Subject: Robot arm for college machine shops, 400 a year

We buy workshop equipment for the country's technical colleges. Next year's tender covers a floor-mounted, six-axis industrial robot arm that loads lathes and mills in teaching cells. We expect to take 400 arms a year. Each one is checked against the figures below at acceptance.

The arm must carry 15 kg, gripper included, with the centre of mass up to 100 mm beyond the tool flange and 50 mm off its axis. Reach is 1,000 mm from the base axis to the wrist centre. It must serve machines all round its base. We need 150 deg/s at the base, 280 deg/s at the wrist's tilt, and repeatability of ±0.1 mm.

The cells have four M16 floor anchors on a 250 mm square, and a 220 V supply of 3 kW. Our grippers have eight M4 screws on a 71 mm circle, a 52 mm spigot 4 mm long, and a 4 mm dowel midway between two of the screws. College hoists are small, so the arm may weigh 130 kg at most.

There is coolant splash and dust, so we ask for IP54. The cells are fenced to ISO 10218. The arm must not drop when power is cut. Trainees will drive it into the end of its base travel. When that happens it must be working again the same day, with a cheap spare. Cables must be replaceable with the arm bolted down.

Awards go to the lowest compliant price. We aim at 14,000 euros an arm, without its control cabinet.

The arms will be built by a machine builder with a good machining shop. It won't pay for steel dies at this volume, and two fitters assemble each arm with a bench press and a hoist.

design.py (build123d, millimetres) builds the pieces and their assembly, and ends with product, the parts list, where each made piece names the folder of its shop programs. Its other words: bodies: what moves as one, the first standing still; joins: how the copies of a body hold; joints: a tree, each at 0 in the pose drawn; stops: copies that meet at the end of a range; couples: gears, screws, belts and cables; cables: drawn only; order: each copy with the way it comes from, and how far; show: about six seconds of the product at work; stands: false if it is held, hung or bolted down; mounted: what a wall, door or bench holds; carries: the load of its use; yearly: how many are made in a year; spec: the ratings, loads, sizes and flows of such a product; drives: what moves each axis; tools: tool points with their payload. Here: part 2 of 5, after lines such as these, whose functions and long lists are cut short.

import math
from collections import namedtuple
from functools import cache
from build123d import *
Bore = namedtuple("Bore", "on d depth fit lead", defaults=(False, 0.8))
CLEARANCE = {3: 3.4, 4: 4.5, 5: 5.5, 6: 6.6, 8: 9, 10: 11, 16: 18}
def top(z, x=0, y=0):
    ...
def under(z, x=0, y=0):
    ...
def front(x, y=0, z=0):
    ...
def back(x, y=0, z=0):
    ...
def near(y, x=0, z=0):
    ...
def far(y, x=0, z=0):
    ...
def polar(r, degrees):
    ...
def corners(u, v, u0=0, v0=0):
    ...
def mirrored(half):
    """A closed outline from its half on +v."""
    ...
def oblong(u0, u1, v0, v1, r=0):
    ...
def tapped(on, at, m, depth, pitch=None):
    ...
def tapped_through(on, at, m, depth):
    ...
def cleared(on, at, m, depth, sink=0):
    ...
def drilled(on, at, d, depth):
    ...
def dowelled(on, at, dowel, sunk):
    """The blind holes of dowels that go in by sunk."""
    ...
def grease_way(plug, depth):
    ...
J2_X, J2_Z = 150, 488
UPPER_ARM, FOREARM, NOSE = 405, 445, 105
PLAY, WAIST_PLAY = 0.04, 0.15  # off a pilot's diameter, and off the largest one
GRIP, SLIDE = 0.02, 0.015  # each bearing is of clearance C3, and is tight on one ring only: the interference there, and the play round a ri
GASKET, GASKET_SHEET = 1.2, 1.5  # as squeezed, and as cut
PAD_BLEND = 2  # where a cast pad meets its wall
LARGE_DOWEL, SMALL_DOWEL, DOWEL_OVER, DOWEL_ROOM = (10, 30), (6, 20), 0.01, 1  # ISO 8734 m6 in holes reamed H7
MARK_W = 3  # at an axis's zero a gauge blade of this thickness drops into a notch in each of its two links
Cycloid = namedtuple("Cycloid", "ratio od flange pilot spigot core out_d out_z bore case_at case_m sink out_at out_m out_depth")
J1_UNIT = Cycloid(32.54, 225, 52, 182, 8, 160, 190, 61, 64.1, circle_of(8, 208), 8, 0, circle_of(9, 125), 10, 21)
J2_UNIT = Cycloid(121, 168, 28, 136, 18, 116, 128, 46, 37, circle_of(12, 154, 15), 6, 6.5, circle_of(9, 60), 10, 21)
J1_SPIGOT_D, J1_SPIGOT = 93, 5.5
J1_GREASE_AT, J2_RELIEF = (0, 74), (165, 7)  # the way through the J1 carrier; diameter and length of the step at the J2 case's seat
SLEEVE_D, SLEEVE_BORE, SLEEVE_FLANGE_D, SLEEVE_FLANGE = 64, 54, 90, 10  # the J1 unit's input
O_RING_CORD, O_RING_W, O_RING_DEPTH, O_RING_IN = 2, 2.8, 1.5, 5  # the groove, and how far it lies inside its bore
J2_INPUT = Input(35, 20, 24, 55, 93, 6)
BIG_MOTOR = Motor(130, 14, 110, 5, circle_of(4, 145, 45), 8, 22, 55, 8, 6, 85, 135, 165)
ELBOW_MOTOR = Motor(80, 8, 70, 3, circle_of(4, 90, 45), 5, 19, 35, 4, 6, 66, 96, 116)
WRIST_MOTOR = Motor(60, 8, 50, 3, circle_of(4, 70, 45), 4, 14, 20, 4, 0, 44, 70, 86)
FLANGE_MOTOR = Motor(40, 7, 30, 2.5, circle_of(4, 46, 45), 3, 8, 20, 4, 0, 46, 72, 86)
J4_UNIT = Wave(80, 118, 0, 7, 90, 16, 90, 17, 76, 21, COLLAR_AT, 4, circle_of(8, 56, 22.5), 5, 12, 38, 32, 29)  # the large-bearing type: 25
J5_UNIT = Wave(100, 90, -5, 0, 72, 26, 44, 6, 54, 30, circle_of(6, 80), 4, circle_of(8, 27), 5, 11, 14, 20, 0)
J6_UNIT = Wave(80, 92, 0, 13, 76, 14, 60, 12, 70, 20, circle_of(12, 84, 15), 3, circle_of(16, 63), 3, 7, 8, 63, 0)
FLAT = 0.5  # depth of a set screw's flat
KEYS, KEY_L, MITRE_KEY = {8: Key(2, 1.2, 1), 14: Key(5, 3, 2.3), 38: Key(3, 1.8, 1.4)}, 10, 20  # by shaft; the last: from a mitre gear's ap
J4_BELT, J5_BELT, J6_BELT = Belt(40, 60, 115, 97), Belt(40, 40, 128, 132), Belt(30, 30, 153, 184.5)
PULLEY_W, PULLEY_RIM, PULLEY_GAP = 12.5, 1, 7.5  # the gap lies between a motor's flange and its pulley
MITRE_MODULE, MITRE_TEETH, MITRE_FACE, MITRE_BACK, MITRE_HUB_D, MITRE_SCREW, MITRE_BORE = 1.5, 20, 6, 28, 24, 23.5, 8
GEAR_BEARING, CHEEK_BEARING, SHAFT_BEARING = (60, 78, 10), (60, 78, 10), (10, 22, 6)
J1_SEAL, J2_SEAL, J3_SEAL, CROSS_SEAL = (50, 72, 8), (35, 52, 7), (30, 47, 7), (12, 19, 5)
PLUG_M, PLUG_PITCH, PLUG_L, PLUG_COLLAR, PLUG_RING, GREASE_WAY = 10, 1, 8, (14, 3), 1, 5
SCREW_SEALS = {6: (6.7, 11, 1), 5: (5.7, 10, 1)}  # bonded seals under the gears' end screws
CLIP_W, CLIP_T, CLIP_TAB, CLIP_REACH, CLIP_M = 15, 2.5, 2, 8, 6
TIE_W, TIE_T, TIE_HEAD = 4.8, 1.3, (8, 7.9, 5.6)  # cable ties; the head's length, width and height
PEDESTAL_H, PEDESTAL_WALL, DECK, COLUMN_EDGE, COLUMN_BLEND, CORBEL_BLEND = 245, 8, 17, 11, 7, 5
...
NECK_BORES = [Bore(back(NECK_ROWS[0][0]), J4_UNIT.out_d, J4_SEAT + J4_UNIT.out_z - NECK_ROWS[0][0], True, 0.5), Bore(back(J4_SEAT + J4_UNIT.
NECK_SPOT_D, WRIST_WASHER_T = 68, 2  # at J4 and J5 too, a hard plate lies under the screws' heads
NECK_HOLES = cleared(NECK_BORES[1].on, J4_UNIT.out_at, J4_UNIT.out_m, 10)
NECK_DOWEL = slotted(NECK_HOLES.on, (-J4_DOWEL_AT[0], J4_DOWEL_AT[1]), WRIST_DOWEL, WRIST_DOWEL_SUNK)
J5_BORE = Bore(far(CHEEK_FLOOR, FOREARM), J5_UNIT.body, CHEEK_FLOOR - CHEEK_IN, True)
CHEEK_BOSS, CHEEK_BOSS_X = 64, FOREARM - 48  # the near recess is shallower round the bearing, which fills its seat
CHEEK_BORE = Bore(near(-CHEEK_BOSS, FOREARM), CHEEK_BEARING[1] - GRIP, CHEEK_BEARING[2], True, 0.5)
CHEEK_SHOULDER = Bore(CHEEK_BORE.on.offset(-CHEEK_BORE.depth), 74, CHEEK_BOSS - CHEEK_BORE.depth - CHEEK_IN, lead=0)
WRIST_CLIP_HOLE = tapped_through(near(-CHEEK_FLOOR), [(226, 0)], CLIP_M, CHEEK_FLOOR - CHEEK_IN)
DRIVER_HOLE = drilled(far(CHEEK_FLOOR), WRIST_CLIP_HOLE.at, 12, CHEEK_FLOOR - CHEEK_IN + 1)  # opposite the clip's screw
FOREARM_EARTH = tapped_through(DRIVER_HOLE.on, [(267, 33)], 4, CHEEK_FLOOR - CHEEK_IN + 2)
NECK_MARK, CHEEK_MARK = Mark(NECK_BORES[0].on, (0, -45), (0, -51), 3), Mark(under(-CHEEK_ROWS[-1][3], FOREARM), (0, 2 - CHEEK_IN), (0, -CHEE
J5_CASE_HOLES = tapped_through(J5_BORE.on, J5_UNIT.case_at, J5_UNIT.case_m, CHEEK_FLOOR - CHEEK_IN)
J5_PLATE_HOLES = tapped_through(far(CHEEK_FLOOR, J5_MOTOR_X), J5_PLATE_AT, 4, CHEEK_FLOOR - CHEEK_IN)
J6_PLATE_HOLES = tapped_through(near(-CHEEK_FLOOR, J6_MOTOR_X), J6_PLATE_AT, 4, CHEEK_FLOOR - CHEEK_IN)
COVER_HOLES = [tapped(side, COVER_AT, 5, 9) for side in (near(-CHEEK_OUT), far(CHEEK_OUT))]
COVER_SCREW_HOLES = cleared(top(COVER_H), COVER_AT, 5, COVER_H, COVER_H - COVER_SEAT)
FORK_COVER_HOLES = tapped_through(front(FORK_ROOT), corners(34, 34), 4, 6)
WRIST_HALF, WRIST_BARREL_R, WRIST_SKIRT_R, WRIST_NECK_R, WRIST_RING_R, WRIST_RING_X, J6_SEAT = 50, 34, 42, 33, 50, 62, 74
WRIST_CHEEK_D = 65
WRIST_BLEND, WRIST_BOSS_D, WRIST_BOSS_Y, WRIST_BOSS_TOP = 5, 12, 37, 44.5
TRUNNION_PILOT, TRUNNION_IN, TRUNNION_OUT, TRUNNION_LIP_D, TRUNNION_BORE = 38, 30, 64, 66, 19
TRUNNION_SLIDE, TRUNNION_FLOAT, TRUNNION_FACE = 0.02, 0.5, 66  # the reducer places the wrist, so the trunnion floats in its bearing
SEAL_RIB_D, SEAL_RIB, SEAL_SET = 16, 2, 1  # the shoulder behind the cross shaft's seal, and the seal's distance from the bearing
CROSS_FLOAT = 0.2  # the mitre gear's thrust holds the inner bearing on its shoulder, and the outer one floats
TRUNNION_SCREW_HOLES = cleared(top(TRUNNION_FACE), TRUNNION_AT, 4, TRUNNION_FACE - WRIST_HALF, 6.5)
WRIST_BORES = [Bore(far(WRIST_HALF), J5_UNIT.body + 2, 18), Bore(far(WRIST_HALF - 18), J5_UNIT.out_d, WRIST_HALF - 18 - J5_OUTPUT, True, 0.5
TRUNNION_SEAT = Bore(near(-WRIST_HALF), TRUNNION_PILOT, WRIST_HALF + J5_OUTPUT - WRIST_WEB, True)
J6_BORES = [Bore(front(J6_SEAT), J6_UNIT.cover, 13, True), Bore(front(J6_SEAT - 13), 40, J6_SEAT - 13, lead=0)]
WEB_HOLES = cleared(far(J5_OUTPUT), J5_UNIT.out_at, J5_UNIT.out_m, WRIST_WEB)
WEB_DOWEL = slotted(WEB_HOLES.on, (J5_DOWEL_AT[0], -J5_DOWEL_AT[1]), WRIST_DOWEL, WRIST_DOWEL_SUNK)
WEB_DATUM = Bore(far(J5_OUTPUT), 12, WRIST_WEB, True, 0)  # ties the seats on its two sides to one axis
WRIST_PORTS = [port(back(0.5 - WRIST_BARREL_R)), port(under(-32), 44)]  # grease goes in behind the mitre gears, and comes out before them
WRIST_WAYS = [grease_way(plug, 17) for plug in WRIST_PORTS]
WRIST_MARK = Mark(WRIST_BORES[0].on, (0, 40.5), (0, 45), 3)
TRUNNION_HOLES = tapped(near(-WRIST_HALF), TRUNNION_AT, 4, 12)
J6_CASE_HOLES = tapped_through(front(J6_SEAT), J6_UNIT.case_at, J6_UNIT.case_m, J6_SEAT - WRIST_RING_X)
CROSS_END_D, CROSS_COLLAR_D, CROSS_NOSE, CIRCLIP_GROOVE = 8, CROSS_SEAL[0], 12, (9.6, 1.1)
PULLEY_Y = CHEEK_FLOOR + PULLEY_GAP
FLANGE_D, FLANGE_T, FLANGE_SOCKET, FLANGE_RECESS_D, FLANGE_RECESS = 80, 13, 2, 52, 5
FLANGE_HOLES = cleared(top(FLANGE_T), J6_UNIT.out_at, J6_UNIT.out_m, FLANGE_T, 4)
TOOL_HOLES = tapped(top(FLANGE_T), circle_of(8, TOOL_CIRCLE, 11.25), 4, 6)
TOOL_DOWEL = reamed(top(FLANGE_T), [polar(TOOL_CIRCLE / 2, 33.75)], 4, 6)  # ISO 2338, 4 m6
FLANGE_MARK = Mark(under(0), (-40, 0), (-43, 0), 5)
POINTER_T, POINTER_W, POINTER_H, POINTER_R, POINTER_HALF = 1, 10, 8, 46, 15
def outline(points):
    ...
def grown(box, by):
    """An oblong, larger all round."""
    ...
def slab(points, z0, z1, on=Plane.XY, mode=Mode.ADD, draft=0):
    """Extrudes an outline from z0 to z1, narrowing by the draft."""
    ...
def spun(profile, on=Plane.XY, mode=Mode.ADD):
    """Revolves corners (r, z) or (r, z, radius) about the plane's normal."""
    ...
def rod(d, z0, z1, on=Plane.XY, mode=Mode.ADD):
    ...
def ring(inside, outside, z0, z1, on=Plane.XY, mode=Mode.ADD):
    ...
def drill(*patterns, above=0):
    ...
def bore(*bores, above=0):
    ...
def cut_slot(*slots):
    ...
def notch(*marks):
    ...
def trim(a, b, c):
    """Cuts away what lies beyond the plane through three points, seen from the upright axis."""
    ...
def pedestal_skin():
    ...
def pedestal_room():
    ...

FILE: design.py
def make_pedestal():
    with BuildPart() as part:
        add(pedestal_skin())
        add(pedestal_room(), mode=Mode.SUBTRACT)
        rod(HATCH_SEAT_D, -1, HATCH_Z, mode=Mode.SUBTRACT)
        rod(J1_UNIT.od + 4, PEDESTAL_H, ZERO_BLOCK_TOP, mode=Mode.SUBTRACT)
        bore(*PEDESTAL_BORES)
        slab(STOP_POCKET, 0, -SHOE_H - STOP_PLAY, top(PEDESTAL_H), Mode.SUBTRACT)
        drill(CARRIER_HOLES, HATCH_HOLES, STOP_HOLES, ZERO_HOLES, PANEL_HOLES, PEDESTAL_EARTH)
        cut_slot(PEDESTAL_DOWEL)
        drill(ANCHOR_HOLES, J1_INLET, *PEDESTAL_WAYS, above=2)
        spun([(0, 0), (J1_INLET_D / 2, 0), (0, -0.3 * J1_INLET_D)], J1_INLET.on, Mode.SUBTRACT)  # a drill's point leads into the thread
        notch(PEDESTAL_MARK)
    return part.part


# ================================================================ turret
def tier(r, low, high, edge, blend):
    """One of the turret's two round tiers, blended into the upright."""
    with BuildPart() as part:
        slab(UPRIGHT, -UPRIGHT_FAR, -UPRIGHT_NEAR, Plane.XZ)
        fillet([e for e in part.edges().group_by(Axis.Y)[0] if e.center().Z > TURRET_Z + 1], UPRIGHT_EDGE)
        spun([(0, low), (r, low), (r - 1, high, edge), (0, high)])
        fillet([e for e in part.edges(Select.NEW) if abs(e.center().Y - UPRIGHT_NEAR) < 0.01 and e.center().Z > low + 1], blend)
    return part.part


@cache
def turret_skin():
    motor = top(0, *J1_MOTOR_AT)
    half = BIG_MOTOR.size / 2
    with BuildPart() as part:
        add(tier(DISC_R, TURRET_Z, DISC_TOP, DISC_EDGE, DISC_BLEND))
        add(tier(STEP_R, DISC_TOP - 10, STEP_TOP, STEP_EDGE, STEP_BLEND))
        fillet(part.edges(Select.NEW), TIER_BLEND)
        slab(CENTRE_PAD, STEP_TOP - 10, PAD_TOP, draft=3)
        fillet(part.edges(Select.NEW), PAD_BLEND)
        slab([(SIDE_FLAT, TURRET_Z), (SIDE_FLAT + 1, DISC_TOP), (-DISC_R, DISC_TOP), (-DISC_R, TURRET_Z)], -SIDE_PAD_X, SIDE_PAD_X, front(0), Mode.SUBTRACT)
        for x in (-SIDE_PAD_X, SIDE_PAD_X):
            slab(oblong(x - SIDE_PAD_W / 2, x + SIDE_PAD_W / 2, SIDE_PAD_Y, -100, 2), TURRET_Z, SIDE_PAD_TOP, draft=1)
            fillet(part.edges(Select.NEW), PAD_BLEND)
        slab(REAR_PAD, REAR_PAD_LOW, DISC_TOP, draft=1.5)
        with BuildPart() as pad:
            slab(grown(STOP_PAD, STOP_PAD_BLEND + 2), 0, -UPRIGHT_NEAR - 0.2, Plane.XZ)
            slab(STOP_PAD, 0, -STOP_PAD_Y, Plane.XZ)
            fillet(pad.edges(Select.NEW), STOP_PAD_BLEND)
        with BuildPart():  # gusset
            slab([UPRIGHT[0], UPRIGHT[1], (UPRIGHT_FRONT - 2.7, UPRIGHT_KNEE - 4), (UPRIGHT_FRONT - 20, UPRIGHT_KNEE - 4), (UPRIGHT_TOE - 6, TURRET_Z + 16), (UPRIGHT_BACK, TURRET_Z + 16)],
                 -GUSSET_FAR, -UPRIGHT_FAR, Plane.XZ)
            trim((0, GUSSET_FAR, TURRET_Z), (50, GUSSET_FAR, TURRET_Z), (0, UPRIGHT_FAR, UPRIGHT_KNEE - 4))
        with BuildPart():  # the reducer's boss, blended into the upright
            foot = J2_BOSS_D / 2 + 1
            spun([(0, 0), (foot + 12, 0), (foot + 12, -UPRIGHT_NEAR - 6), (foot, 1 - UPRIGHT_NEAR, BOSS_BLEND), (J2_BOSS_D / 2, J2_SEAT, 1), (0, J2_SEAT)], near(0, J2_X, J2_Z))
            slab(GREASE_BOSS, J2_X, UPRIGHT_FRONT, front(0))
            slab(UPRIGHT, 0, J2_SEAT, Plane.XZ, Mode.INTERSECT)
        slab(oblong(-half, half, -half, half, 12), J1_MOTOR_Z - 26, J1_MOTOR_Z, motor)
        spun([(0, TURRET_Z + 12), (36, TURRET_Z + 12, 8), (40, J1_MOTOR_Z - 44), (half - 4, J1_MOTOR_Z - 26), (0, J1_MOTOR_Z - 26)], motor)  # round the pinion
        rod(OUTLET_BOSS_D, 0, -OUTLET_BOSS, J1_OUTLET.on)
        slab(oblong(DOG_FACE, -100, -48, 48), TURRET_Z, REAR_PAD_LOW)
        slab(TOP_BLOCK, *TOP_BLOCK_Z, draft=1.5)
        slab(oblong(TOP_BLOCK[1][0], TOP_BLOCK[0][0], TOP_BLOCK[2][1] + 4, TOP_BLOCK[0][1], 1), J2_Z + 60, TOP_BLOCK_Z[0])
        rod(EYE_COLLAR + 3, UPRIGHT_TOP - 5, EYE_SEAT, top(0, *EYE_AT))
        for post in BRACKET_POSTS:
            spun([(0, STEP_TOP), (9, STEP_TOP), (8, BRACKET_Z), (0, BRACKET_Z)], top(0, *post))
        slab(J2_MOTOR_POCKET, 0, 40, J2_MOTOR_BORES[0].on, Mode.SUBTRACT)
    return part.part


def make_turret():
    with BuildPart() as part:
        add(turret_skin())
        bore(*J1_BORES, TUBE_RECESS, TUBE_SEAT, *PINION_BORES, *J2_BORES, *J2_MOTOR_BORES)
        drill(J1_CASE_HOLES, J1_MOTOR_HOLES, J2_CASE_HOLES, J2_MOTOR_HOLES, BRACKET_HOLES, EYE_HOLE, DOG_HOLES, DOG_DOWELS, TURRET_CLIP_HOLE, TURRET_EARTH, *SPARE_TOP_HOLES, *SPARE_SIDE_HOLES)
        drill(*TURRET_PORTS, *TURRET_WAYS, above=1)
        notch(*TURRET_MARKS)
    return part.part


# ================================================================ upper arm
def arm_wire(section):
    """A closed curve round the arm; section(row) gives its half width and height at each row."""
    first, last = section(ARM_ROWS[0]), section(ARM_ROWS[-1])
    shoulder = [(*polar(first[0], turn), first[1]) for turn in (180, 157.5, 135, 112.5)]
    elbow = [(UPPER_ARM + polar(last[0], turn)[0], polar(last[0], turn)[1], last[1]) for turn in (60, 30, 0)]
    half = [*shoulder, *[(row[0], *section(row)) for row in ARM_ROWS], *elbow]
    points = [*half, *[(x, -y, z) for x, y, z in reversed(half[1:-1])]]
    gaps = [33] * 4 + [b[0] - a[0] for a, b in zip(ARM_ROWS, ARM_ROWS[1:])] + [35] * 3
    gaps += gaps[::-1]
    return Wire([Edge.make_spline(points, periodic=True, parameters=[sum(gaps[:k]) for k in range(len(gaps) + 1)])])


def arm_side(height, beyond):
    """All that lies between the level beyond and a curve along the arm, which is level past the two axes."""
    line = [(row[0], height(row)) for row in ARM_ROWS]
    (x0, z0), (x1, z1) = line[0], line[-1]
    curve = Edge.make_spline([(x, 0, z) for x, z in line], tangents=[(1, 0, 0), (1, 0, 0)])
    rest = Wire.make_polygon([(x, 0, z) for x, z in (line[-1], (x1 + 100, z1), (x1 + 100, beyond), (x0 - 100, beyond), (x0 - 100, z0), line[0])], close=False)
    return Solid.extrude(Pos(0, -100, 0) * Face(Wire([curve, *rest.edges()])), (0, 200, 0))


@cache
def arm_skin():
    draft = math.tan(math.radians(1.2))
    walls = [lambda r: (r[1] - draft * (ARM_PARTING - 70), 70),
             lambda r: (r[1], ARM_PARTING),
             lambda r: (r[1] - draft * (r[2] - ARM_PARTING), r[2]),
             lambda r: (r[3] - 2, r[4] + 2),
             lambda r: (r[3] - 4, 205)]
    flare = lambda r: 0.1 if r[0] < 50 or r[0] > 350 else 0.2
    pocket = [lambda r, z=z: (r[3] - ARM_RIM + flare(r) * (z - r[4]), z) for z in (120, 210)]
    with BuildPart() as channel:
        add(arm_side(lambda r: r[4] - CHANNEL + 6 * (r[0] > 330), 220))
        spun([(0, SHOULDER_FLOOR), (SHOULDER_RECESS_R - 2, SHOULDER_FLOOR, 6), (SHOULDER_RECESS_R + 6, 200), (0, 200)])
        fillet(channel.edges(Select.NEW), STEP_EDGES[0])
        spun([(0, ELBOW_FLOOR), (ELBOW_RECESS_R - 1, ELBOW_FLOOR, 4), (ELBOW_RECESS_R + 4, 200), (0, 200)], top(0, UPPER_ARM))
        fillet(channel.edges(Select.NEW), STEP_EDGES[1])
        add(Solid.make_loft([arm_wire(level) for level in pocket], ruled=True), mode=Mode.INTERSECT)
        fillet(channel.edges(Select.NEW), FLOOR_BLEND)
    with BuildPart() as part:
        add(Solid.make_loft([arm_wire(level) for level in walls], ruled=True))
        fillet(part.edges().filter_by(lambda e: e.length > UPPER_ARM).sort_by(Axis.Z)[2], SIDE_EDGE)
        add(arm_side(lambda r: r[4], 220), mode=Mode.SUBTRACT)
        fillet(part.edges(Select.NEW), RIM_EDGE)
        add(arm_side(lambda r: r[5], 60), mode=Mode.SUBTRACT)
        add(channel.part, mode=Mode.SUBTRACT)
        fillet(part.edges(Select.NEW), CHANNEL_EDGE)
        spun([(0, ELBOW_HUB_Z), (ELBOW_HUB_D / 2 - 0.8, ELBOW_HUB_Z), (ELBOW_HUB_D / 2 - 0.5, ARM_PARTING - 0.5), (0, ARM_PARTING - 0.5)], top(0, UPPER_ARM))
        spun([(0, SHOULDER_HUB_Z), (SHOULDER_HUB_D / 2, SHOULDER_HUB_Z), (SHOULDER_HUB_D / 2 + 1, J2_OUTPUT + 4), (0, J2_OUTPUT + 4)])
        slab(ARM_LUG, ARM_PARTING, ARM_LUG_TOP, draft=2)
        slab(ARM_LUG, ARM_PARTING, ELBOW_HUB_Z + 0.5, draft=2)
        for edge in ARM_BOSSES:
            slab(edge, ARM_PARTING, ARM_BOSS_Z, draft=2)
            fillet(part.edges(Select.NEW), PAD_BLEND)
    return part.part


@cache
def arm_room():
    """The hollow of the arm, with its two windows."""
    rows = [r for r in ARM_ROWS if ARM_ROOM[0] < r[0] < ARM_ROOM[1]]
    with BuildPart() as part:
        loft([front(r[0]) * outline(oblong(ARM_WALL + 1 - r[1], r[1] - ARM_WALL - 1, r[5] + ARM_WALL + 0.5, r[4] - CHANNEL - ARM_WALL - 0.5, 6)) for r in rows])
        for window in ARM_WINDOWS:
            slab(window, 144, 100, draft=2)
    return part.part


def make_upper_arm():
    with BuildPart() as part:
        add(arm_skin())
        add(arm_room(), mode=Mode.SUBTRACT)
        bore(*HUB_BORES, *WASHER_BORES)
        bore(*CAP_BORES, above=2 * FLOOR_BLEND)
        for plug in HUB_PLUG_HOLES:
            slab(disc(PLUG_SEAT, *plug.at[0]), 0, 2 * FLOOR_BLEND, plug.on, Mode.SUBTRACT)
        drill(SHOULDER_HOLES, ELBOW_HOLES, ARM_CLIP_HOLES, ARM_EARTH)
        cut_slot(*HUB_DOWELS)
        drill(*HUB_PLUG_HOLES, *[grease_way(plug, 32) for plug in HUB_PLUG_HOLES])
        drill(*RIM_HOLES, above=2)
        rod(ZERO_SEAT_D, ARM_LUG_TOP - 1, 190, top(0, *ZERO_PIN_AT), Mode.SUBTRACT)
        drill(ZERO_PIN_HOLE)
        notch(ARM_MARK)
    return part.part

# ================================================================ elbow
@cache
def elbow_skin():
    with BuildPart() as part:
        spun([(0, -20), (J3_BARREL_R - 20, -20), (J3_BARREL_R - 2.5, 40, 100), (J3_BARREL_R + 1, 72, 100), (MOUTH_R, 96, 60), (MOUTH_R, J3_MOUTH), (0, J3_MOUTH)], near(0))
        spun([(0, ELBOW_BACK), (ELBOW_BACK_R, ELBOW_BACK), (J4_BARREL_R, -24, 120), (J4_BARREL_R, J4_SEAT), (0, J4_SEAT)], front(0))
        fillet(part.edges(Select.NEW), ELBOW_BLEND)
        slab(ELBOW_RIB, 30, J3_MOUTH, near(0))
        fillet(part.edges(Select.NEW), RIB_BLEND)
        slab(oblong(-100, 100, -70, 70), ELBOW_SIDE, 70, far(0), Mode.SUBTRACT)
        slab(ELBOW_FLANGE, 0, ELBOW_SIDE, far(0))
        spun([(0, -4), (15, -4), (6, 3), (0, 3)], ELBOW_BOSS_ON)
        fillet(part.edges(Select.NEW), PAD_BLEND)
        for side in (1, -1):
            slab(ELBOW_PAD, side * 50, side * ELBOW_PAD_TOP, draft=3)
            fillet(part.edges(Select.NEW), PAD_BLEND)
    return part.part


@cache
def elbow_room():
    with BuildPart() as part:
        inner = J4_BARREL_R - ELBOW_WALL
        spun([(0, ELBOW_BACK - 10), (REAR_OPENING_D / 2, ELBOW_BACK - 10), (REAR_OPENING_D / 2, ELBOW_BACK + 13), (inner - 7, ELBOW_BACK + 20), (inner, -24, 100),
              (inner, J4_SEAT - 21), (inner - 8, J4_SEAT - J4_BORE.depth), (0, J4_SEAT - J4_BORE.depth)], front(0))
        slab(oblong(-100, 100, -70, 70), BRIDGE_SEAT, 70, far(0), Mode.SUBTRACT)
        spun([(0, 0), (inner - 6, 0), (inner - 1, 40), (inner + 2, J3_MOTOR_RELIEF - J3_MOTOR_Y), (0, J3_MOTOR_RELIEF - J3_MOTOR_Y)], near(0))
        slab(grown(motor_flange(ELBOW_MOTOR), J3_MOTOR_WAY), J3_MOTOR_Y, 0, far(0))
        slab(J3_MOTOR_PAD, 0, -J3_MOTOR_RELIEF, far(J3_MOTOR_Y), Mode.SUBTRACT)
        slab(J3_MOTOR_WINDOW, 0, ELBOW_SIDE + 10, far(0))
        rod(J3_GRIP_D, 0, ELBOW_SIDE + 10, far(0))
        slab(BELT_WINDOW, 0, ELBOW_SIDE + 10, far(0))
    return part.part


def make_elbow():
    with BuildPart() as part:
        add(elbow_skin())
        add(elbow_room(), mode=Mode.SUBTRACT)
        bore(*J3_BORES, *J3_MOTOR_BORES, J4_BORE)
        slab(ZERO_SLOT, J3_MOUTH - ZERO_SLOT_DEPTH, J3_MOUTH, near(0), Mode.SUBTRACT)
        drill(J3_CASE_HOLES, J3_MOTOR_HOLES, J4_CASE_HOLES, SIDE_COVER_HOLES, REAR_COVER_HOLES, ELBOW_POST_HOLE, J4_BRACKET_HOLES, BRIDGE_HOLES, ELBOW_EARTH)
        drill(J3_PORT, J3_WAY, above=2)
    return part.part


def arch(by, rear, nose):
    """The bridge's outline, so far outside its inner face, down to the ends of its two legs."""
    half, r = BRIDGE_IN + by, BRIDGE_R + by
    return [(-half, rear), (-half, half, r), (half, half, r), (half, nose), (0, nose), (0, rear)]


def make_cable_bridge():
    inner, spring = BRIDGE_HALF - BRIDGE_WALL, BRIDGE_IN - BRIDGE_R
    with BuildPart() as part:
        slab(arch(BRIDGE_WALL, BRIDGE_REAR, BRIDGE_NOSE), -BRIDGE_HALF, BRIDGE_HALF, Plane.XZ)
        for side in (1, -1):
            slab(arch(BRIDGE_WALL + BRIDGE_CHEEK, BRIDGE_REAR, spring), side * inner, side * BRIDGE_HALF, Plane.XZ)
        slab(arch(0, 0, -1), -BRIDGE_HALF, BRIDGE_HALF, Plane.XZ, Mode.SUBTRACT)
        for side in (1, -1):  # the tie's notches
            slab(oblong(0, 2 * BRIDGE_IN, side * inner, side * BRIDGE_HALF), BRIDGE_TIE_Z - TIE_W / 2 - 0.5, BRIDGE_TIE_Z + TIE_W / 2 + 0.5, mode=Mode.SUBTRACT)
        slab(BRIDGE_ARM, *BRIDGE_ARM_X, front(0))
        drill(drilled(far(BRIDGE_SEAT), BRIDGE_HOLES.at, INSERT[0], INSERT[1] + 2))
    return part.part


# ================================================================ forearm
def forearm_section(x, half, flat, high):
    """Flat sides, and a crown that leans in from the middle for draft."""
    lean = 0.02 * half
    sag = lambda t: (1 - math.sqrt(1 - 0.88 * t * t)) / (1 - math.sqrt(0.12))
    crown = [(half * t, high - lean * t - (high - flat - lean) * sag(t)) for t in (0, 0.3, 0.55, 0.75, 0.9, 1)]
    quarters = [Edge.make_spline([(x, a * y, b * z) for y, z in crown], parameters=list(range(6))) for a, b in ((1, 1), (-1, 1), (-1, -1), (1, -1))]
    sides = [Edge.make_line((x, a * half, flat), (x, a * half, -flat)) for a in (1, -1)]
    return Face(Wire([*quarters, *sides]))


@cache
def forearm_skin():
    last = forearm_section(*CHEEK_ROWS[-1])
    with BuildPart() as part:
        loft([forearm_section(*row) for row in NECK_ROWS])
        loft([forearm_section(*row) for row in CHEEK_ROWS])
        extrude(last, FOREARM - CHEEK_ROWS[-1][0], dir=(1, 0, 0))
        upper = split(forearm_section(FOREARM, *CHEEK_ROWS[-1][1:]), Plane.XY, mode=Mode.PRIVATE)
        revolve(upper, Axis((FOREARM, 0, 0), (0, 1, 0)), 180)
    return part.part


@cache
def forearm_room():
    with BuildPart() as part:
        loft([front(x) * outline(oblong(-y, y, -z, z, r)) for x, y, z, r in FOREARM_ROOM], ruled=True)
        slab(MOTOR_WINDOW, -CHEEK_OUT, CHEEK_OUT, Plane.XZ)
        rod(FORK_OPENING_D, FORK_ROOT - 10, FORK_ROOT + 1, front(0))
        slab(oblong(FORK_ROOT, FOREARM + 80, -CHEEK_IN, CHEEK_IN, 8), -70, 70)
        with BuildPart():
            slab(mirrored([*CHEEK_BEVEL, *[(-y, z) for y, z in reversed(CHEEK_BEVEL)]]), FORK_ROOT + 8, FOREARM - 10, front(0))
            rod(CHEEK_BOSS_D, -CHEEK_OUT, CHEEK_OUT, far(0, FOREARM), Mode.SUBTRACT)
    return part.part


def make_forearm():
    with BuildPart() as part:
        add(forearm_skin())
        add(forearm_room(), mode=Mode.SUBTRACT)
        slab(cover_edge(COVER_RIM), CHEEK_FLOOR, CHEEK_OUT, far(0), Mode.SUBTRACT)
        slab(cover_edge(COVER_RIM), CHEEK_BOSS, CHEEK_OUT, near(0), Mode.SUBTRACT)
        slab(cover_edge(COVER_RIM, CHEEK_BOSS_X), CHEEK_FLOOR, CHEEK_BOSS, near(0), Mode.SUBTRACT)
        bore(*NECK_BORES, J5_BORE, CHEEK_BORE, CHEEK_SHOULDER)
        rod(NECK_SPOT_D, -NECK_HOLES.depth, -NECK_HOLES.depth - 3, NECK_HOLES.on, Mode.SUBTRACT)
        drill(NECK_HOLES, J5_CASE_HOLES, J5_PLATE_HOLES, J6_PLATE_HOLES, FORK_COVER_HOLES, *COVER_HOLES, WRIST_CLIP_HOLE, DRIVER_HOLE, FOREARM_EARTH)
        cut_slot(NECK_DOWEL)
        notch(NECK_MARK, CHEEK_MARK)
    return part.part


@cache
def cover_skin():
    with BuildPart() as part:
        loft([top(z) * outline(cover_edge(inset)) for z, inset in ((0, 0), (COVER_EDGE, 0.2), (COVER_H, COVER_SLOPE - 7))], ruled=True)
        fillet(part.edges().group_by(Axis.Z)[-1], COVER_CROWN)
    return part.part


@cache
def cover_room():
    with BuildPart() as part:
        loft([top(z) * outline(cover_edge(inset)) for z, inset in ((0, COVER_RIM), (2.5, COVER_RIM + 1), (COVER_H - COVER_WALL, COVER_SLOPE - 3))], ruled=True)
    return part.part


def make_forearm_cover():
    with BuildPart() as part:
        add(cover_skin())
        add(cover_room(), mode=Mode.SUBTRACT)
        drill(COVER_SCREW_HOLES)
    return part.part


# ================================================================ wrist
@cache
def wrist_skin():
    with BuildPart() as part:
        spun([(0, -WRIST_HALF), (WRIST_CHEEK_D / 2, -WRIST_HALF), (WRIST_BARREL_R, 2 - WRIST_HALF), (WRIST_BARREL_R, 16, 8), (WRIST_SKIRT_R, 26, 6), (WRIST_SKIRT_R, WRIST_HALF), (0, WRIST_HALF)], far(0))
        spun([(0, 0), (WRIST_NECK_R - 3, 0), (WRIST_NECK_R, WRIST_RING_X - 12, 8), (WRIST_NECK_R + 5, WRIST_RING_X - 1, 3), (WRIST_RING_R, WRIST_RING_X, 2), (WRIST_RING_R, J6_SEAT), (0, J6_SEAT)], front(0))
        fillet(part.edges(Select.NEW), WRIST_BLEND)
        spun([(0, WRIST_SKIRT_R - 3), (WRIST_BOSS_D / 2 + 0.5, WRIST_SKIRT_R - 3), (WRIST_BOSS_D / 2, WRIST_BOSS_TOP, 0.8), (0, WRIST_BOSS_TOP)], top(0, 0, WRIST_BOSS_Y))
        fillet(part.edges(Select.NEW), PAD_BLEND)
    return part.part


def make_wrist_body():
    with BuildPart() as part:
        add(wrist_skin())
        bore(*WRIST_BORES, TRUNNION_SEAT, WEB_DATUM, *J6_BORES)
        drill(WEB_HOLES, TRUNNION_HOLES)
        cut_slot(WEB_DOWEL)
        drill(*WRIST_PORTS, *WRIST_WAYS, above=2)
        notch(WRIST_MARK)
        drill(J6_CASE_HOLES._replace(depth=J6_CASE_HOLES.depth + 1))
    return part.part


# ================================================================ turned pieces
STOP_PIN_L = STOP_PIN_TOP - PEDESTAL_H
STOP_PIN = [(0, -SHOE_H), (SHOE_L / 2 + 0.5, -SHOE_H), (SHOE_L / 2 + 0.5, 0), (STOP_PIN_D / 2, 0), (STOP_PIN_D / 2, STOP_PIN_L, -0.5), (0, STOP_PIN_L)]
TUBE_L, TUBE_HEAD_R, TUBE_SHOULDER = TUBE_TOP - TUBE_Z, (TUBE_SEAT.d + TUBE_PRESS) / 2, PAD_TOP - TUBE_RECESS.depth - TUBE_Z
TUBE_NECK = TUBE_SHOULDER - TUBE_HEAD
GUARD_TUBE = [(TUBE_BORE / 2, 0, -1.5), (TUBE_D / 2, 0, -1.5), (TUBE_D / 2, TUBE_NECK), (TUBE_HEAD_R, TUBE_NECK, -0.5), (TUBE_HEAD_R, TUBE_SHOULDER), (TUBE_FLANGE_D / 2, TUBE_SHOULDER),
              (TUBE_FLANGE_D / 2, TUBE_L, -0.5), (TUBE_STEP[0] / 2, TUBE_L), (TUBE_STEP[0] / 2, TUBE_L - TUBE_STEP[1]), (STAR_SEAT_D / 2, TUBE_L - TUBE_STEP[1], -1),
              (STAR_SEAT_D / 2, TUBE_L - STAR_T), (TUBE_BORE / 2, TUBE_L - STAR_T)]
PINION_WASHER = [(CLEARANCE[J2_INPUT.m] / 2, 0), (WASHER_D / 2, 0, -0.3), (WASHER_D / 2, WASHER_T, -0.5), (CLEARANCE[J2_INPUT.m] / 2, WASHER_T)]
GEAR_TIP, GEAR_SHOULDER = GEAR_MODULE * (GEAR_TEETH / 2 + 1), CHAMBER_TOP - GEAR_Z
THIN_SEAT_R = (GEAR_BEARING[0] + GRIP) / 2
GEAR_L, GEAR_RECESS, GEAR_SHOULDER_D = GEAR_SHOULDER + GEAR_BEARING[2], 4, 65
CENTRE_GEAR = [(SLEEVE_D / 2, 0, -0.5), (GEAR_TIP, 0, -0.8), (GEAR_TIP, GEAR_W, -0.8), (GEAR_SHOULDER_D / 2, GEAR_W, -0.8), (GEAR_SHOULDER_D / 2, GEAR_SHOULDER),
               (THIN_SEAT_R, GEAR_SHOULDER), (THIN_SEAT_R, GEAR_L, -0.5), (SLEEVE_BORE / 2, GEAR_L, -0.5), (SLEEVE_BORE / 2, GEAR_RECESS), (SLEEVE_D / 2, GEAR_RECESS)]
PINION_TIP, PINION_L = GEAR_MODULE * (PINION_TEETH / 2 + 1), J1_MOTOR_Z - BIG_MOTOR.collar - PINION_Z
PINION = [(BIG_MOTOR.shaft / 2, 0, -0.5), (PINION_TIP, 0, -0.8), (PINION_TIP, PINION_W, -0.8), (PINION_NECK_D / 2, PINION_W), (PINION_NECK_D / 2, PINION_L - PINION_JOURNAL),
          (J1_SEAL[0] / 2, PINION_L - PINION_JOURNAL, -1.5), (J1_SEAL[0] / 2, PINION_L, -0.5), (BIG_MOTOR.shaft / 2, PINION_L, -0.5)]
KEY_RISE, KEYWAY_RISE = 2.5, 2.8  # DIN 6885, 6 x 6
HUB_CAP = [(0, 0), ((CAP_D + CAP_PRESS) / 2, 0, -0.5), ((CAP_D + CAP_PRESS) / 2, CAP_T), (CAP_BOSS_D / 2 + CAP_BOSS, CAP_T), (CAP_BOSS_D / 2, CAP_T + CAP_BOSS), (0, CAP_T + CAP_BOSS)]
ROLL_COLLAR = [(J4_UNIT.od / 2, COLLAR_RELIEF, -0.5), (COLLAR_D / 2, COLLAR_RELIEF, -0.5), (COLLAR_D / 2, COLLAR_L, -1), (J4_UNIT.body / 2 + 0.5, COLLAR_L, -0.5),
               (J4_UNIT.body / 2 + 0.5, J4_UNIT.high), (J4_UNIT.od / 2, J4_UNIT.high)]
SLEEVE_L = J4_SEAT + J4_UNIT.out_z - CABLE_SLEEVE_END
CABLE_SLEEVE = [(CABLE_SLEEVE_BORE / 2, 0, -0.8), (CABLE_SLEEVE_D / 2, 0, -0.5), (CABLE_SLEEVE_D / 2, SLEEVE_L - CABLE_SLEEVE_FLANGE), (CABLE_SLEEVE_FLANGE_D / 2, SLEEVE_L - CABLE_SLEEVE_FLANGE),
                (CABLE_SLEEVE_FLANGE_D / 2, SLEEVE_L), (CABLE_SLEEVE_BORE / 2, SLEEVE_L, -1)]
SEAT_R, SEAT_W, TRUNNION_LIP = (SHAFT_BEARING[1] + SLIDE) / 2, SHAFT_BEARING[2], CHEEK_BOSS + TRUNNION_FLOAT
OUTER_SHOULDER = TRUNNION_OUT - SEAT_W - CROSS_FLOAT
TRUNNION_R, SEAL_END = (CHEEK_BEARING[0] - TRUNNION_SLIDE) / 2, TRUNNION_IN + SEAT_W + SEAL_SET + CROSS_SEAL[2]
TRUNNION = [(SEAT_R, TRUNNION_IN, -0.4), ((TRUNNION_PILOT - PLAY) / 2, TRUNNION_IN, -0.8), ((TRUNNION_PILOT - PLAY) / 2, WRIST_HALF), (TRUNNION_R, WRIST_HALF, -0.5),
            (TRUNNION_R, TRUNNION_LIP), (TRUNNION_LIP_D / 2, TRUNNION_LIP), (TRUNNION_LIP_D / 2, TRUNNION_FACE, -0.5), (SEAT_R, TRUNNION_FACE, -0.4), (SEAT_R, OUTER_SHOULDER),
            (TRUNNION_BORE / 2, OUTER_SHOULDER), (TRUNNION_BORE / 2, SEAL_END + SEAL_RIB), (SEAL_RIB_D / 2, SEAL_END + SEAL_RIB), (SEAL_RIB_D / 2, SEAL_END),
            (CROSS_SEAL[1] / 2, SEAL_END), (CROSS_SEAL[1] / 2, TRUNNION_IN + SEAT_W, -0.5), (SEAT_R, TRUNNION_IN + SEAT_W)]
CROSS_END, JOURNAL_R = PULLEY_Y + PULLEY_W, (SHAFT_BEARING[0] + GRIP / 2) / 2
CROSS_SHAFT = [(0, CROSS_NOSE), (CROSS_END_D / 2 - 0.01, CROSS_NOSE, -0.5), (CROSS_END_D / 2 - 0.01, MITRE_BACK), (JOURNAL_R, MITRE_BACK, -0.3), (JOURNAL_R, TRUNNION_IN + SEAT_W),
               (CROSS_COLLAR_D / 2, TRUNNION_IN + SEAT_W, -0.3), (CROSS_COLLAR_D / 2, TRUNNION_OUT - SEAT_W), (JOURNAL_R, TRUNNION_OUT - SEAT_W), (JOURNAL_R, PULLEY_Y, -0.3),
               (CROSS_END_D / 2 - 0.01, PULLEY_Y), (CROSS_END_D / 2 - 0.01, CROSS_END, -0.5), (0, CROSS_END)]
CROSS_GROOVES = [TRUNNION_IN - CIRCLIP_GROOVE[1], TRUNNION_OUT]
CROSS_FLATS, CROSS_KEYS, FLAT_L = [MITRE_SCREW, PULLEY_Y + PULLEY_W / 2], [MITRE_KEY, PULLEY_Y + PULLEY_W / 2], 6
TOOL_FLANGE = [(0, FLANGE_SOCKET), (J6_UNIT.out_d / 2, FLANGE_SOCKET), (J6_UNIT.out_d / 2, 0, -0.4), (FLANGE_D / 2, 0, -0.5), (FLANGE_D / 2, FLANGE_T, -0.8),
               (FLANGE_RECESS_D / 2, FLANGE_T, -0.5), (FLANGE_RECESS_D / 2, FLANGE_T - FLANGE_RECESS), (0, FLANGE_T - FLANGE_RECESS)]
BACKLASH, PRESSURE_ANGLE = 0.1, 20


def flank(teeth, module, r, backlash):
    """Half the angle that an involute tooth takes at radius r."""
    pitch, pressure = module * teeth / 2, math.radians(PRESSURE_ANGLE)
    involute = lambda angle: math.tan(angle) - angle
    return math.degrees((math.pi * module / 2 - backlash) / (2 * pitch) + involute(pressure) - involute(math.acos(min(1, pitch * math.cos(pressure) / r))))


def cut_teeth(teeth, z0, z1):
    """Cuts the gaps of a spur gear that has a tooth on +x."""
    radii = [GEAR_MODULE * (teeth / 2 + step) for step in (-1.25, -0.6, 0, 0.5, 1.1)]
    side = [polar(r, flank(teeth, GEAR_MODULE, r, BACKLASH) - 180 / teeth) for r in radii]
    other = [(x, -y) for x, y in side]
    gap = Face(Wire([Edge.make_spline(side), Edge.make_spline(other), Edge.make_line(side[0], other[0]), Edge.make_line(side[-1], other[-1])]))
    cutter = Solid.extrude(Pos(0, 0, z0 - 1) * gap, (0, 0, z1 - z0 + 2))
    add([Rot(0, 0, (k + 0.5) * 360 / teeth) * cutter for k in range(teeth)], mode=Mode.SUBTRACT)


def keyway(motor, z0, z1, rise=KEYWAY_RISE, mode=Mode.SUBTRACT):
    slab(oblong(0, motor.shaft / 2 + rise, -motor.key / 2, motor.key / 2), z0, z1, mode=mode)


def flat(d, middle):
    """A set screw's flat on the +x side of a shaft."""
    slab(oblong(d / 2 - FLAT, d, -d, d), middle - FLAT_L / 2, middle + FLAT_L / 2, mode=Mode.SUBTRACT)


def key(d, middle, mode=Mode.ADD):
    """A round-ended key on the -x side of a shaft."""
    side, sunk, _ = KEYS[d]
    slab(oblong(-side / 2, side / 2, -KEY_L / 2, KEY_L / 2, side / 2), 0, side, back(sunk - d / 2, 0, middle), mode)


def hub_keyway(d, z0, z1):
    side, _, rise = KEYS[d]
    slab(oblong(-d / 2 - rise, 0, -side / 2, side / 2), z0, z1, mode=Mode.SUBTRACT)


def make_stop_pin():
    d, under_top, width = STOP_PIN_RING
    with BuildPart() as part:
        spun(STOP_PIN)
        slab(STOP_SHOE, -SHOE_H, STOP_PIN_L, mode=Mode.INTERSECT)
        ring(d, STOP_PIN_D + 1, STOP_PIN_L - under_top - width, STOP_PIN_L - under_top, mode=Mode.SUBTRACT)
    return part.part


def make_pinion_washer():
    with BuildPart() as part:
        spun(PINION_WASHER)
        ring(WASHER_RING[0], WASHER_RING[0] + 2 * WASHER_GROOVE[0], 0, WASHER_GROOVE[1], mode=Mode.SUBTRACT)
    return part.part


def make_guard_tube():
    with BuildPart() as part:
        spun(GUARD_TUBE)
    return part.part


def make_centre_gear():
    with BuildPart() as part:
        spun(CENTRE_GEAR)
        cut_teeth(GEAR_TEETH, 0, GEAR_W)
        drill(GEAR_HOLES)
    return part.part


def make_pinion():
    with BuildPart() as part:
        spun(PINION)
        cut_teeth(PINION_TEETH, 0, PINION_W)
        keyway(BIG_MOTOR, 0, PINION_L)
    return part.part


def make_hub_cap():
    with BuildPart() as part:
        spun(HUB_CAP)
        drill(CAP_JACK)
    return part.part


def make_roll_collar():
    with BuildPart() as part:
        spun(ROLL_COLLAR)
        drill(COLLAR_HOLES)
        notch(COLLAR_MARK)
    return part.part


def make_cable_sleeve():
    with BuildPart() as part:
        spun(CABLE_SLEEVE)
    return part.part


def make_trunnion():
    with BuildPart() as part:
        spun(TRUNNION)
        drill(TRUNNION_SCREW_HOLES)
    return part.part


def make_cross_shaft():
    with BuildPart() as part:
        spun(CROSS_SHAFT)
        for z in CROSS_GROOVES:  # DIN 471, 10 x 1
            ring(CIRCLIP_GROOVE[0], CROSS_COLLAR_D, z, z + CIRCLIP_GROOVE[1], mode=Mode.SUBTRACT)
        for middle in CROSS_FLATS:
            flat(CROSS_END_D, middle)
        for middle in CROSS_KEYS:
            key(CROSS_END_D, middle, Mode.SUBTRACT)
    return part.part


def make_tool_flange():
    with BuildPart() as part:
        spun(TOOL_FLANGE)
        drill(FLANGE_HOLES, TOOL_HOLES, TOOL_DOWEL)
        notch(FLANGE_MARK)
    return part.part


# ================================================================ plates, gaskets and brackets
# A flat piece: thickness, outline, and its openings as outlines.
Plate = namedtuple("Plate", "t edge openings")


def disc(d, u=0, v=0):
    return oblong(u - d / 2, u + d / 2, v - d / 2, v + d / 2, d / 2)


def slot(d, travel, u=0, v=0):
    return oblong(u - (d + travel) / 2, u + (d + travel) / 2, v - d / 2, v + d / 2, d / 2)


def passing(holes):
    return [disc(CLEARANCE[holes.m], u, v) for u, v in holes.at]


def shifted(points, u, v):
    return [(p[0] + u, p[1] + v, *p[2:]) for p in points]


def motor_plate(edge, motor, screws):
    return Plate(MOTOR_PLATE_T, edge, [disc(motor.pilot + 0.3), *passing(cleared(None, motor.at, motor.m, 0)), *[slot(CLEARANCE[4], SLOT, u, v) for u, v in screws]])


def cover_edge(inset=0, end=None):
    """The forearm cover's edge, or a line inside it; end: where that is cut short."""
    (tip, nose), r = COVER_TIP, CHEEK_R - inset
    slant = math.atan2(CHEEK_R - nose, COVER_SHOULDER - tip)
    point = (tip + inset, nose - inset * math.tan(math.pi / 4 - slant / 2), max(12 - inset / 2, 4))
    return mirrored([(end, r, 8) if end else (FOREARM + r, r, r), (COVER_SHOULDER + inset * math.tan(slant / 2), r, 44 - inset), point])


def connector_box(connector, width, length, r):
    """One of a connector's outlines, from its sizes at 10 B."""
    return oblong(-width / 2, width / 2, -(length + connector.longer) / 2, (length + connector.longer) / 2, r)


def housing_holes(connector):
    return cleared(top(HOUSING_FLANGE), corners(CONNECTOR_HOLES[0] / 2, (CONNECTOR_HOLES[1] + connector.longer) / 2), 4, HOUSING_FLANGE)

PANEL_DRILLED = [cleared(top(PANEL_T), PANEL_HOLES.at, PANEL_HOLES.m, PANEL_T),
                 tapped_through(top(PANEL_T), [*[spot for kind in (SIGNALS, POWER) for spot in shifted(housing_holes(kind).at, *kind.at)], EARTH_AT], 4, PANEL_T),
                 tapped_through(top(PANEL_T), shifted(BOARD_AT, 0, BOARD_Z) + shifted(HOLDER_AT, *HOLDER_PLACE) + shifted(BLOCK_AT, *BLOCK_PLACE), 3, PANEL_T),
                 tapped_through(top(PANEL_T), [TRUNK_POST_AT], CLIP_M, PANEL_T)]
CONNECTOR_CUTS = [shifted(connector_box(kind, *CONNECTOR_CUT, 2), *kind.at) for kind in (SIGNALS, POWER)]
STOP_SLOT = grown(oblong(STOP_R, STOP_R, STOP_PLAY - STOP_TRAVEL, STOP_TRAVEL - STOP_PLAY), STOP_PIN_D / 2 + 2 * STOP_PLAY)
DOG_DRILLED = [cleared(top(DOG_T), DOG_HOLES.at, DOG_HOLES.m, DOG_T), drilled(top(DOG_T), DOG_DOWELS.at, DOG_DOWEL_HOLE, DOG_T + 2)]
SIDE_COVER_ROOM = grown(SIDE_COVER_BOX, -SIDE_COVER_WALL)
BOTTOM_PLATE = Plate(HATCH_T, disc(HATCH_SEAT_D - 2), passing(HATCH_HOLES))
BOTTOM_GASKET = Plate(GASKET_SHEET, BOTTOM_PLATE.edge, [disc(HATCH_D), *passing(HATCH_HOLES)])
CONNECTOR_PANEL = Plate(PANEL_T, PANEL_OUTLINE, CONNECTOR_CUTS)
PANEL_GASKET = Plate(GASKET_SHEET, PANEL_OUTLINE, [PANEL_WINDOW, *passing(PANEL_HOLES)])
STOP_COVER = Plate(STOP_PLATE, STOP_BOX, [STOP_SLOT, *passing(STOP_HOLES)])
STOP_DOG = Plate(DOG_T, DOG_OUTLINE, [])
SHOULDER_WASHER, ELBOW_WASHER = [Plate(HUB_WASHER_T, disc(HUB_WASHER_D), passing(holes)) for holes in (SHOULDER_HOLES, ELBOW_HOLES)]
NECK_WASHER = Plate(WRIST_WASHER_T, disc(NECK_SPOT_D - 1), [disc(NECK_BORES[1].d + 4), *passing(NECK_HOLES)])
WEB_WASHER = Plate(WRIST_WASHER_T, disc(TRUNNION_PILOT - 1), passing(WEB_HOLES))
ELBOW_GASKET = Plate(GASKET_SHEET, ELBOW_FLANGE, [SIDE_COVER_ROOM, *passing(SIDE_COVER_HOLES)])
REAR_COVER = Plate(COVER_SHEET, disc(REAR_COVER_D), [disc(GROMMET_HOLE), *passing(REAR_COVER_HOLES), *passing(ELBOW_POST_HOLE)])
REAR_GASKET = Plate(GASKET_SHEET, disc(REAR_COVER_D), [disc(REAR_OPENING_D), *passing(REAR_COVER_HOLES), *passing(ELBOW_POST_HOLE)])
FORK_PLATE = Plate(COVER_SHEET, FORK_COVER, passing(FORK_COVER_HOLES))
FORK_GASKET = Plate(GASKET_SHEET, FORK_COVER, [disc(FORK_OPENING_D), *passing(FORK_COVER_HOLES)])
FOREARM_GASKET = Plate(GASKET_SHEET, cover_edge(), [cover_edge(COVER_RIM), *passing(COVER_HOLES[0])])
J5_MOTOR_PLATE = motor_plate(J5_PLATE, WRIST_MOTOR, J5_PLATE_AT)
J6_MOTOR_PLATE = motor_plate(J6_PLATE, FLANGE_MOTOR, J6_PLATE_AT)


def plate(sheet, *taps):
    with BuildPart() as part:
        slab(sheet.edge, 0, sheet.t)
        for opening in sheet.openings:
            slab(opening, 0, sheet.t, mode=Mode.SUBTRACT)
        drill(*taps)
    return part.part


def make_bottom_plate():
    return plate(BOTTOM_PLATE)


def make_bottom_gasket():
    return plate(BOTTOM_GASKET)


def make_connector_panel():
    return plate(CONNECTOR_PANEL, *PANEL_DRILLED)


def make_panel_gasket():
    return plate(PANEL_GASKET)


def make_stop_plate():
    return plate(STOP_COVER)


def make_stop_dog():
    return plate(STOP_DOG, *DOG_DRILLED)


def make_shoulder_washer():
    return plate(SHOULDER_WASHER)


def make_elbow_washer():
    return plate(ELBOW_WASHER)


def make_neck_washer():
    return plate(NECK_WASHER)


def make_web_washer():
    return plate(WEB_WASHER)


def make_elbow_gasket():
    return plate(ELBOW_GASKET)


def make_rear_cover():
    return plate(REAR_COVER)


def make_rear_gasket():
    return plate(REAR_GASKET)


def make_fork_cover():
    return plate(FORK_PLATE)


def make_fork_gasket():
    return plate(FORK_GASKET)


def make_forearm_gasket():
    return plate(FOREARM_GASKET)


def make_j5_motor_plate():
    return plate(J5_MOTOR_PLATE)


def make_j6_motor_plate():
    return plate(J6_MOTOR_PLATE)


def make_encoder_board():
    (w, h) = BOARD_SIZE
    return plate(Plate(BOARD_T, oblong(-w / 2, w / 2, -h / 2, h / 2), [disc(3.2, u, v) for u, v in BOARD_AT]))


# A piece with one bend: the foot lies on z = 0 at x < 0, and the leg, drawn from its own x = 0, rises by the angle.
Bent = namedtuple("Bent", "foot leg half angle radius")


def strap_leg():
    half, (width, depth) = BRACKET_W / 2, TIE_NOTCH
    notches = [p for at in reversed(TIE_NOTCHES) for p in ((at + width / 2, half), (at + width / 2, half - depth), (at - width / 2, half - depth), (at - width / 2, half))]
    return mirrored([(BRACKET_LEG, half, 4), *notches, (0, half)])


STRAP_HOLES = [disc(CLEARANCE[6], BRACKET_FLAT[0] - y, BRACKET_X - x) for x, y in BRACKET_POSTS]
TIE_BRACKET = Bent(Plate(BRACKET_T, mirrored([(0, BRACKET_W / 2), (BRACKET_FLAT[0] - BRACKET_FLAT[1], BRACKET_W / 2, 4)]), STRAP_HOLES),
                   Plate(BRACKET_T, strap_leg(), []), BRACKET_W / 2, BRACKET_FALL, BRACKET_BEND_R)
J4_BEND_X, J4_LEG_Y = J4_MOTOR_X - J4_BRACKET_T, ELBOW_SIDE + 2 * J4_BRACKET_T
J4_SHAFT_AT = J4_BELT.centres - J4_LEG_Y
J4_BRACKET = Bent(Plate(J4_BRACKET_T, mirrored([(0, J4_BRACKET_HALF), (J4_BRACKET_FOOT - J4_BEND_X, J4_BRACKET_HALF, 2)]), [shifted(hole, -J4_BEND_X, 0) for hole in passing(J4_BRACKET_HOLES)]),
                  Plate(J4_BRACKET_T, mirrored([(J4_BRACKET_TOP - J4_LEG_Y, J4_BRACKET_HALF, 4), (0, J4_BRACKET_HALF)]),
                        [slot(WRIST_MOTOR.pilot + 0.3, SLOT, J4_SHAFT_AT), *[slot(CLEARANCE[4], SLOT, J4_SHAFT_AT + u, v) for u, v in WRIST_MOTOR.at]]),
                  J4_BRACKET_HALF, 90, J4_BRACKET_T)
POINTER_BEND = POINTER_R - 2 * POINTER_T
POINTER_AT = [polar(J6_UNIT.case_at[0][0] / math.cos(math.radians(15)), turn) for turn in (15, -15)]
POINTER_TIP = POINTER_H - 2 * POINTER_T
POINTER_IN = J6_UNIT.body / 2 + 0.3 - POINTER_BEND
ZERO_POINTER = Bent(Plate(POINTER_T, mirrored([(0, POINTER_W / 2), (-1, POINTER_W / 2), (-1, POINTER_W / 2 + 1.2), (1, POINTER_W / 2 + 1.2, 0.5), (0, POINTER_HALF, 2),
                                               (POINTER_IN - 1.5, POINTER_HALF, 1), (POINTER_IN - 1.1, 10), (POINTER_IN, 4)]), [disc(3.2, u - POINTER_BEND, v) for u, v in POINTER_AT]),
                    Plate(POINTER_T, mirrored([(POINTER_TIP - 2.5, MARK_W / 2), (POINTER_TIP, MARK_W / 2), (POINTER_TIP, POINTER_W / 2, 0.5), (0, POINTER_W / 2)]), []),
                    POINTER_W / 2, 90, POINTER_T)


def bent(piece):
    t = piece.foot.t
    axis = Axis((0, 0, t + piece.radius), (0, -1, 0))
    foot, leg = plate(piece.foot), plate(piece.leg).rotate(axis, piece.angle)
    with BuildPart() as part:
        add([foot, leg])
        revolve(Plane.YZ * outline(oblong(-piece.half, piece.half, 0, t)), axis, piece.angle)
    return part.part


def make_tie_bracket():
    return bent(TIE_BRACKET)


def make_j4_motor_bracket():
    return bent(J4_BRACKET)


def make_zero_pointer():
    return bent(ZERO_POINTER)


@cache
def side_cover_skin():
    with BuildPart() as part:
        slab(ELBOW_FLANGE, 0, SIDE_COVER_FLANGE, draft=2)
        box = slab(SIDE_COVER_BOX, SIDE_COVER_FLANGE - 1, SIDE_COVER_H, mode=Mode.PRIVATE, draft=3.5)
        add(box.fillet(11, box.edges().group_by(Axis.Z)[-1]))
        fillet(part.edges(Select.NEW), PAD_BLEND)
    return part.part


@cache
def side_cover_room():
    with BuildPart() as part:
        slab(SIDE_COVER_ROOM, 0, SIDE_COVER_H - SIDE_COVER_WALL, draft=3.5)
        fillet(part.edges().group_by(Axis.Z)[-1], 7)
    return part.part


SIDE_COVER_SCREW_HOLES = cleared(top(SIDE_COVER_FLANGE), SIDE_COVER_HOLES.at, 4, SIDE_COVER_FLANGE)


def make_elbow_cover():
    with BuildPart() as part:
        add(side_cover_skin())
        add(side_cover_room(), mode=Mode.SUBTRACT)
        drill(SIDE_COVER_SCREW_HOLES)
    return part.part


# ================================================================ bought reducers
def case_holes(unit):
    if isinstance(unit, Cycloid):
        return cleared(top(unit.flange), unit.case_at, unit.case_m, unit.flange, unit.sink)
    return cleared(top(unit.high) if unit.high else under(unit.low), unit.case_at, unit.case_m, unit.high - unit.low)


def output_holes(unit):
    return tapped(top(unit.out_z), unit.out_at, unit.out_m, unit.out_depth)


def o_ring_groove(d, z):
    ring(d - 2 * O_RING_DEPTH, d + 1, z - O_RING_W / 2, z + O_RING_W / 2, mode=Mode.SUBTRACT)


SLEEVE_TOP = TURRET_Z - GEAR_Z
SLEEVE_HOLES = tapped_through(under(SLEEVE_TOP), GEAR_HOLES.at, GEAR_HOLES.m, SLEEVE_FLANGE)


def cycloid_case(unit):
    """The pin ring, which is the outer race of the main bearings."""
    r, pilot = unit.core / 2 + 0.05, (unit.pilot - (WAIST_PLAY if unit is J1_UNIT else PLAY)) / 2
    with BuildPart() as part:
        spun([(r, -unit.spigot), (pilot, -unit.spigot, -0.8), (pilot, 0), (unit.od / 2, 0, -0.8), (unit.od / 2, unit.flange, -0.8), (r, unit.flange), (r, 12), (r + 3, 12), (r + 3, 2), (r, 2)])
        o_ring_groove(unit.pilot, 1 - O_RING_IN)
        if unit is J2_UNIT:
            ring(J2_RELIEF[0], unit.od + 1, 0, J2_RELIEF[1], mode=Mode.SUBTRACT)
        drill(case_holes(unit))
    return part.part


def cycloid_carrier(unit, at, dowel, sunk, plug=None):
    """at, dowel, sunk: the dowel, and how far it goes into the link."""
    r, out, hollow = unit.core / 2, (unit.out_d - PLAY) / 2, plug is None
    rear = SLEEVE_TOP + SLEEVE_FLANGE + 4 if hollow else -unit.spigot
    with BuildPart() as part:
        spun([(0, rear), (r, rear), (r, 2.05), (r + 3, 2.05), (r + 3, 11.95), (r, 11.95), (r, unit.flange + 1), (out, unit.flange + 1), (out, unit.out_z, -0.8), (0, unit.out_z)])
        if hollow:
            end = unit.out_z + J1_SPIGOT
            spun([(0, unit.out_z), ((J1_SPIGOT_D - PLAY) / 2, unit.out_z), ((J1_SPIGOT_D - PLAY) / 2, end, -0.8), (0, end)])
            bore(Bore(under(rear), unit.bore, unit.flange - 4 - rear), Bore(top(end), J1_SEAL[1], J1_SEAL[2]), Bore(top(end), SLEEVE_BORE, end, lead=0))
            drill(drilled(top(unit.out_z), [(J1_GREASE_AT[0], -J1_GREASE_AT[1])], GREASE_WAY, unit.out_z - rear))
        else:
            rod(unit.bore, rear, unit.out_z, mode=Mode.SUBTRACT)
            slab(oblong(plug.at[0][0] - 1, 0, -GREASE_WAY / 2, GREASE_WAY / 2), unit.out_z - 2, unit.out_z, mode=Mode.SUBTRACT)
            o_ring_groove(unit.out_d, unit.out_z - O_RING_IN)
        drill(output_holes(unit), dowelled(top(unit.out_z), [at], dowel, dowel[1] - sunk - DOWEL_ROOM))
    return part.part


def make_j1_sleeve():
    with BuildPart() as part:
        ring(SLEEVE_BORE, SLEEVE_D - PLAY, SLEEVE_TOP - GEAR_RECESS + 0.5, J1_UNIT.flange - 4.1)
        ring(SLEEVE_BORE, SLEEVE_FLANGE_D, SLEEVE_TOP, SLEEVE_TOP + SLEEVE_FLANGE)
        drill(SLEEVE_HOLES)
    return part.part


def input_seat(gear):
    """Where the end screw's seal bears."""
    return gear.sleeve + 3


def input_gear(gear, motor):
    sink = SCREW_SEALS[gear.m][1] / 2 + 0.5
    with BuildPart() as part:
        spun([(motor.shaft / 2, 0, -0.5), (gear.d / 2, 0, -0.5), (gear.d / 2, gear.sleeve, -2), (gear.stem / 2, gear.sleeve), (gear.stem / 2, gear.length - 14), (gear.teeth / 2, gear.length - 12),
              (gear.teeth / 2, gear.length, -0.5), (sink, gear.length), (sink, input_seat(gear)), (CLEARANCE[gear.m] / 2, input_seat(gear)),
              (CLEARANCE[gear.m] / 2, motor.reach - motor.collar + 0.5), (motor.shaft / 2, motor.reach - motor.collar + 0.5)])
        keyway(motor, 0, motor.reach - motor.collar)
    return part.part


def wave_sizes(unit):
    """Where the output begins, and the flexspline's diameter."""
    return unit.out_z - unit.out_depth - 4, min(unit.out_d - 4, 62, max(unit.cover - 10, 50))


def wave_seal(unit):
    """The pilot that carries the O-ring, and the ring's height."""
    return (unit.body, O_RING_IN - 1) if unit is J5_UNIT else (unit.cover, 1 - O_RING_IN)
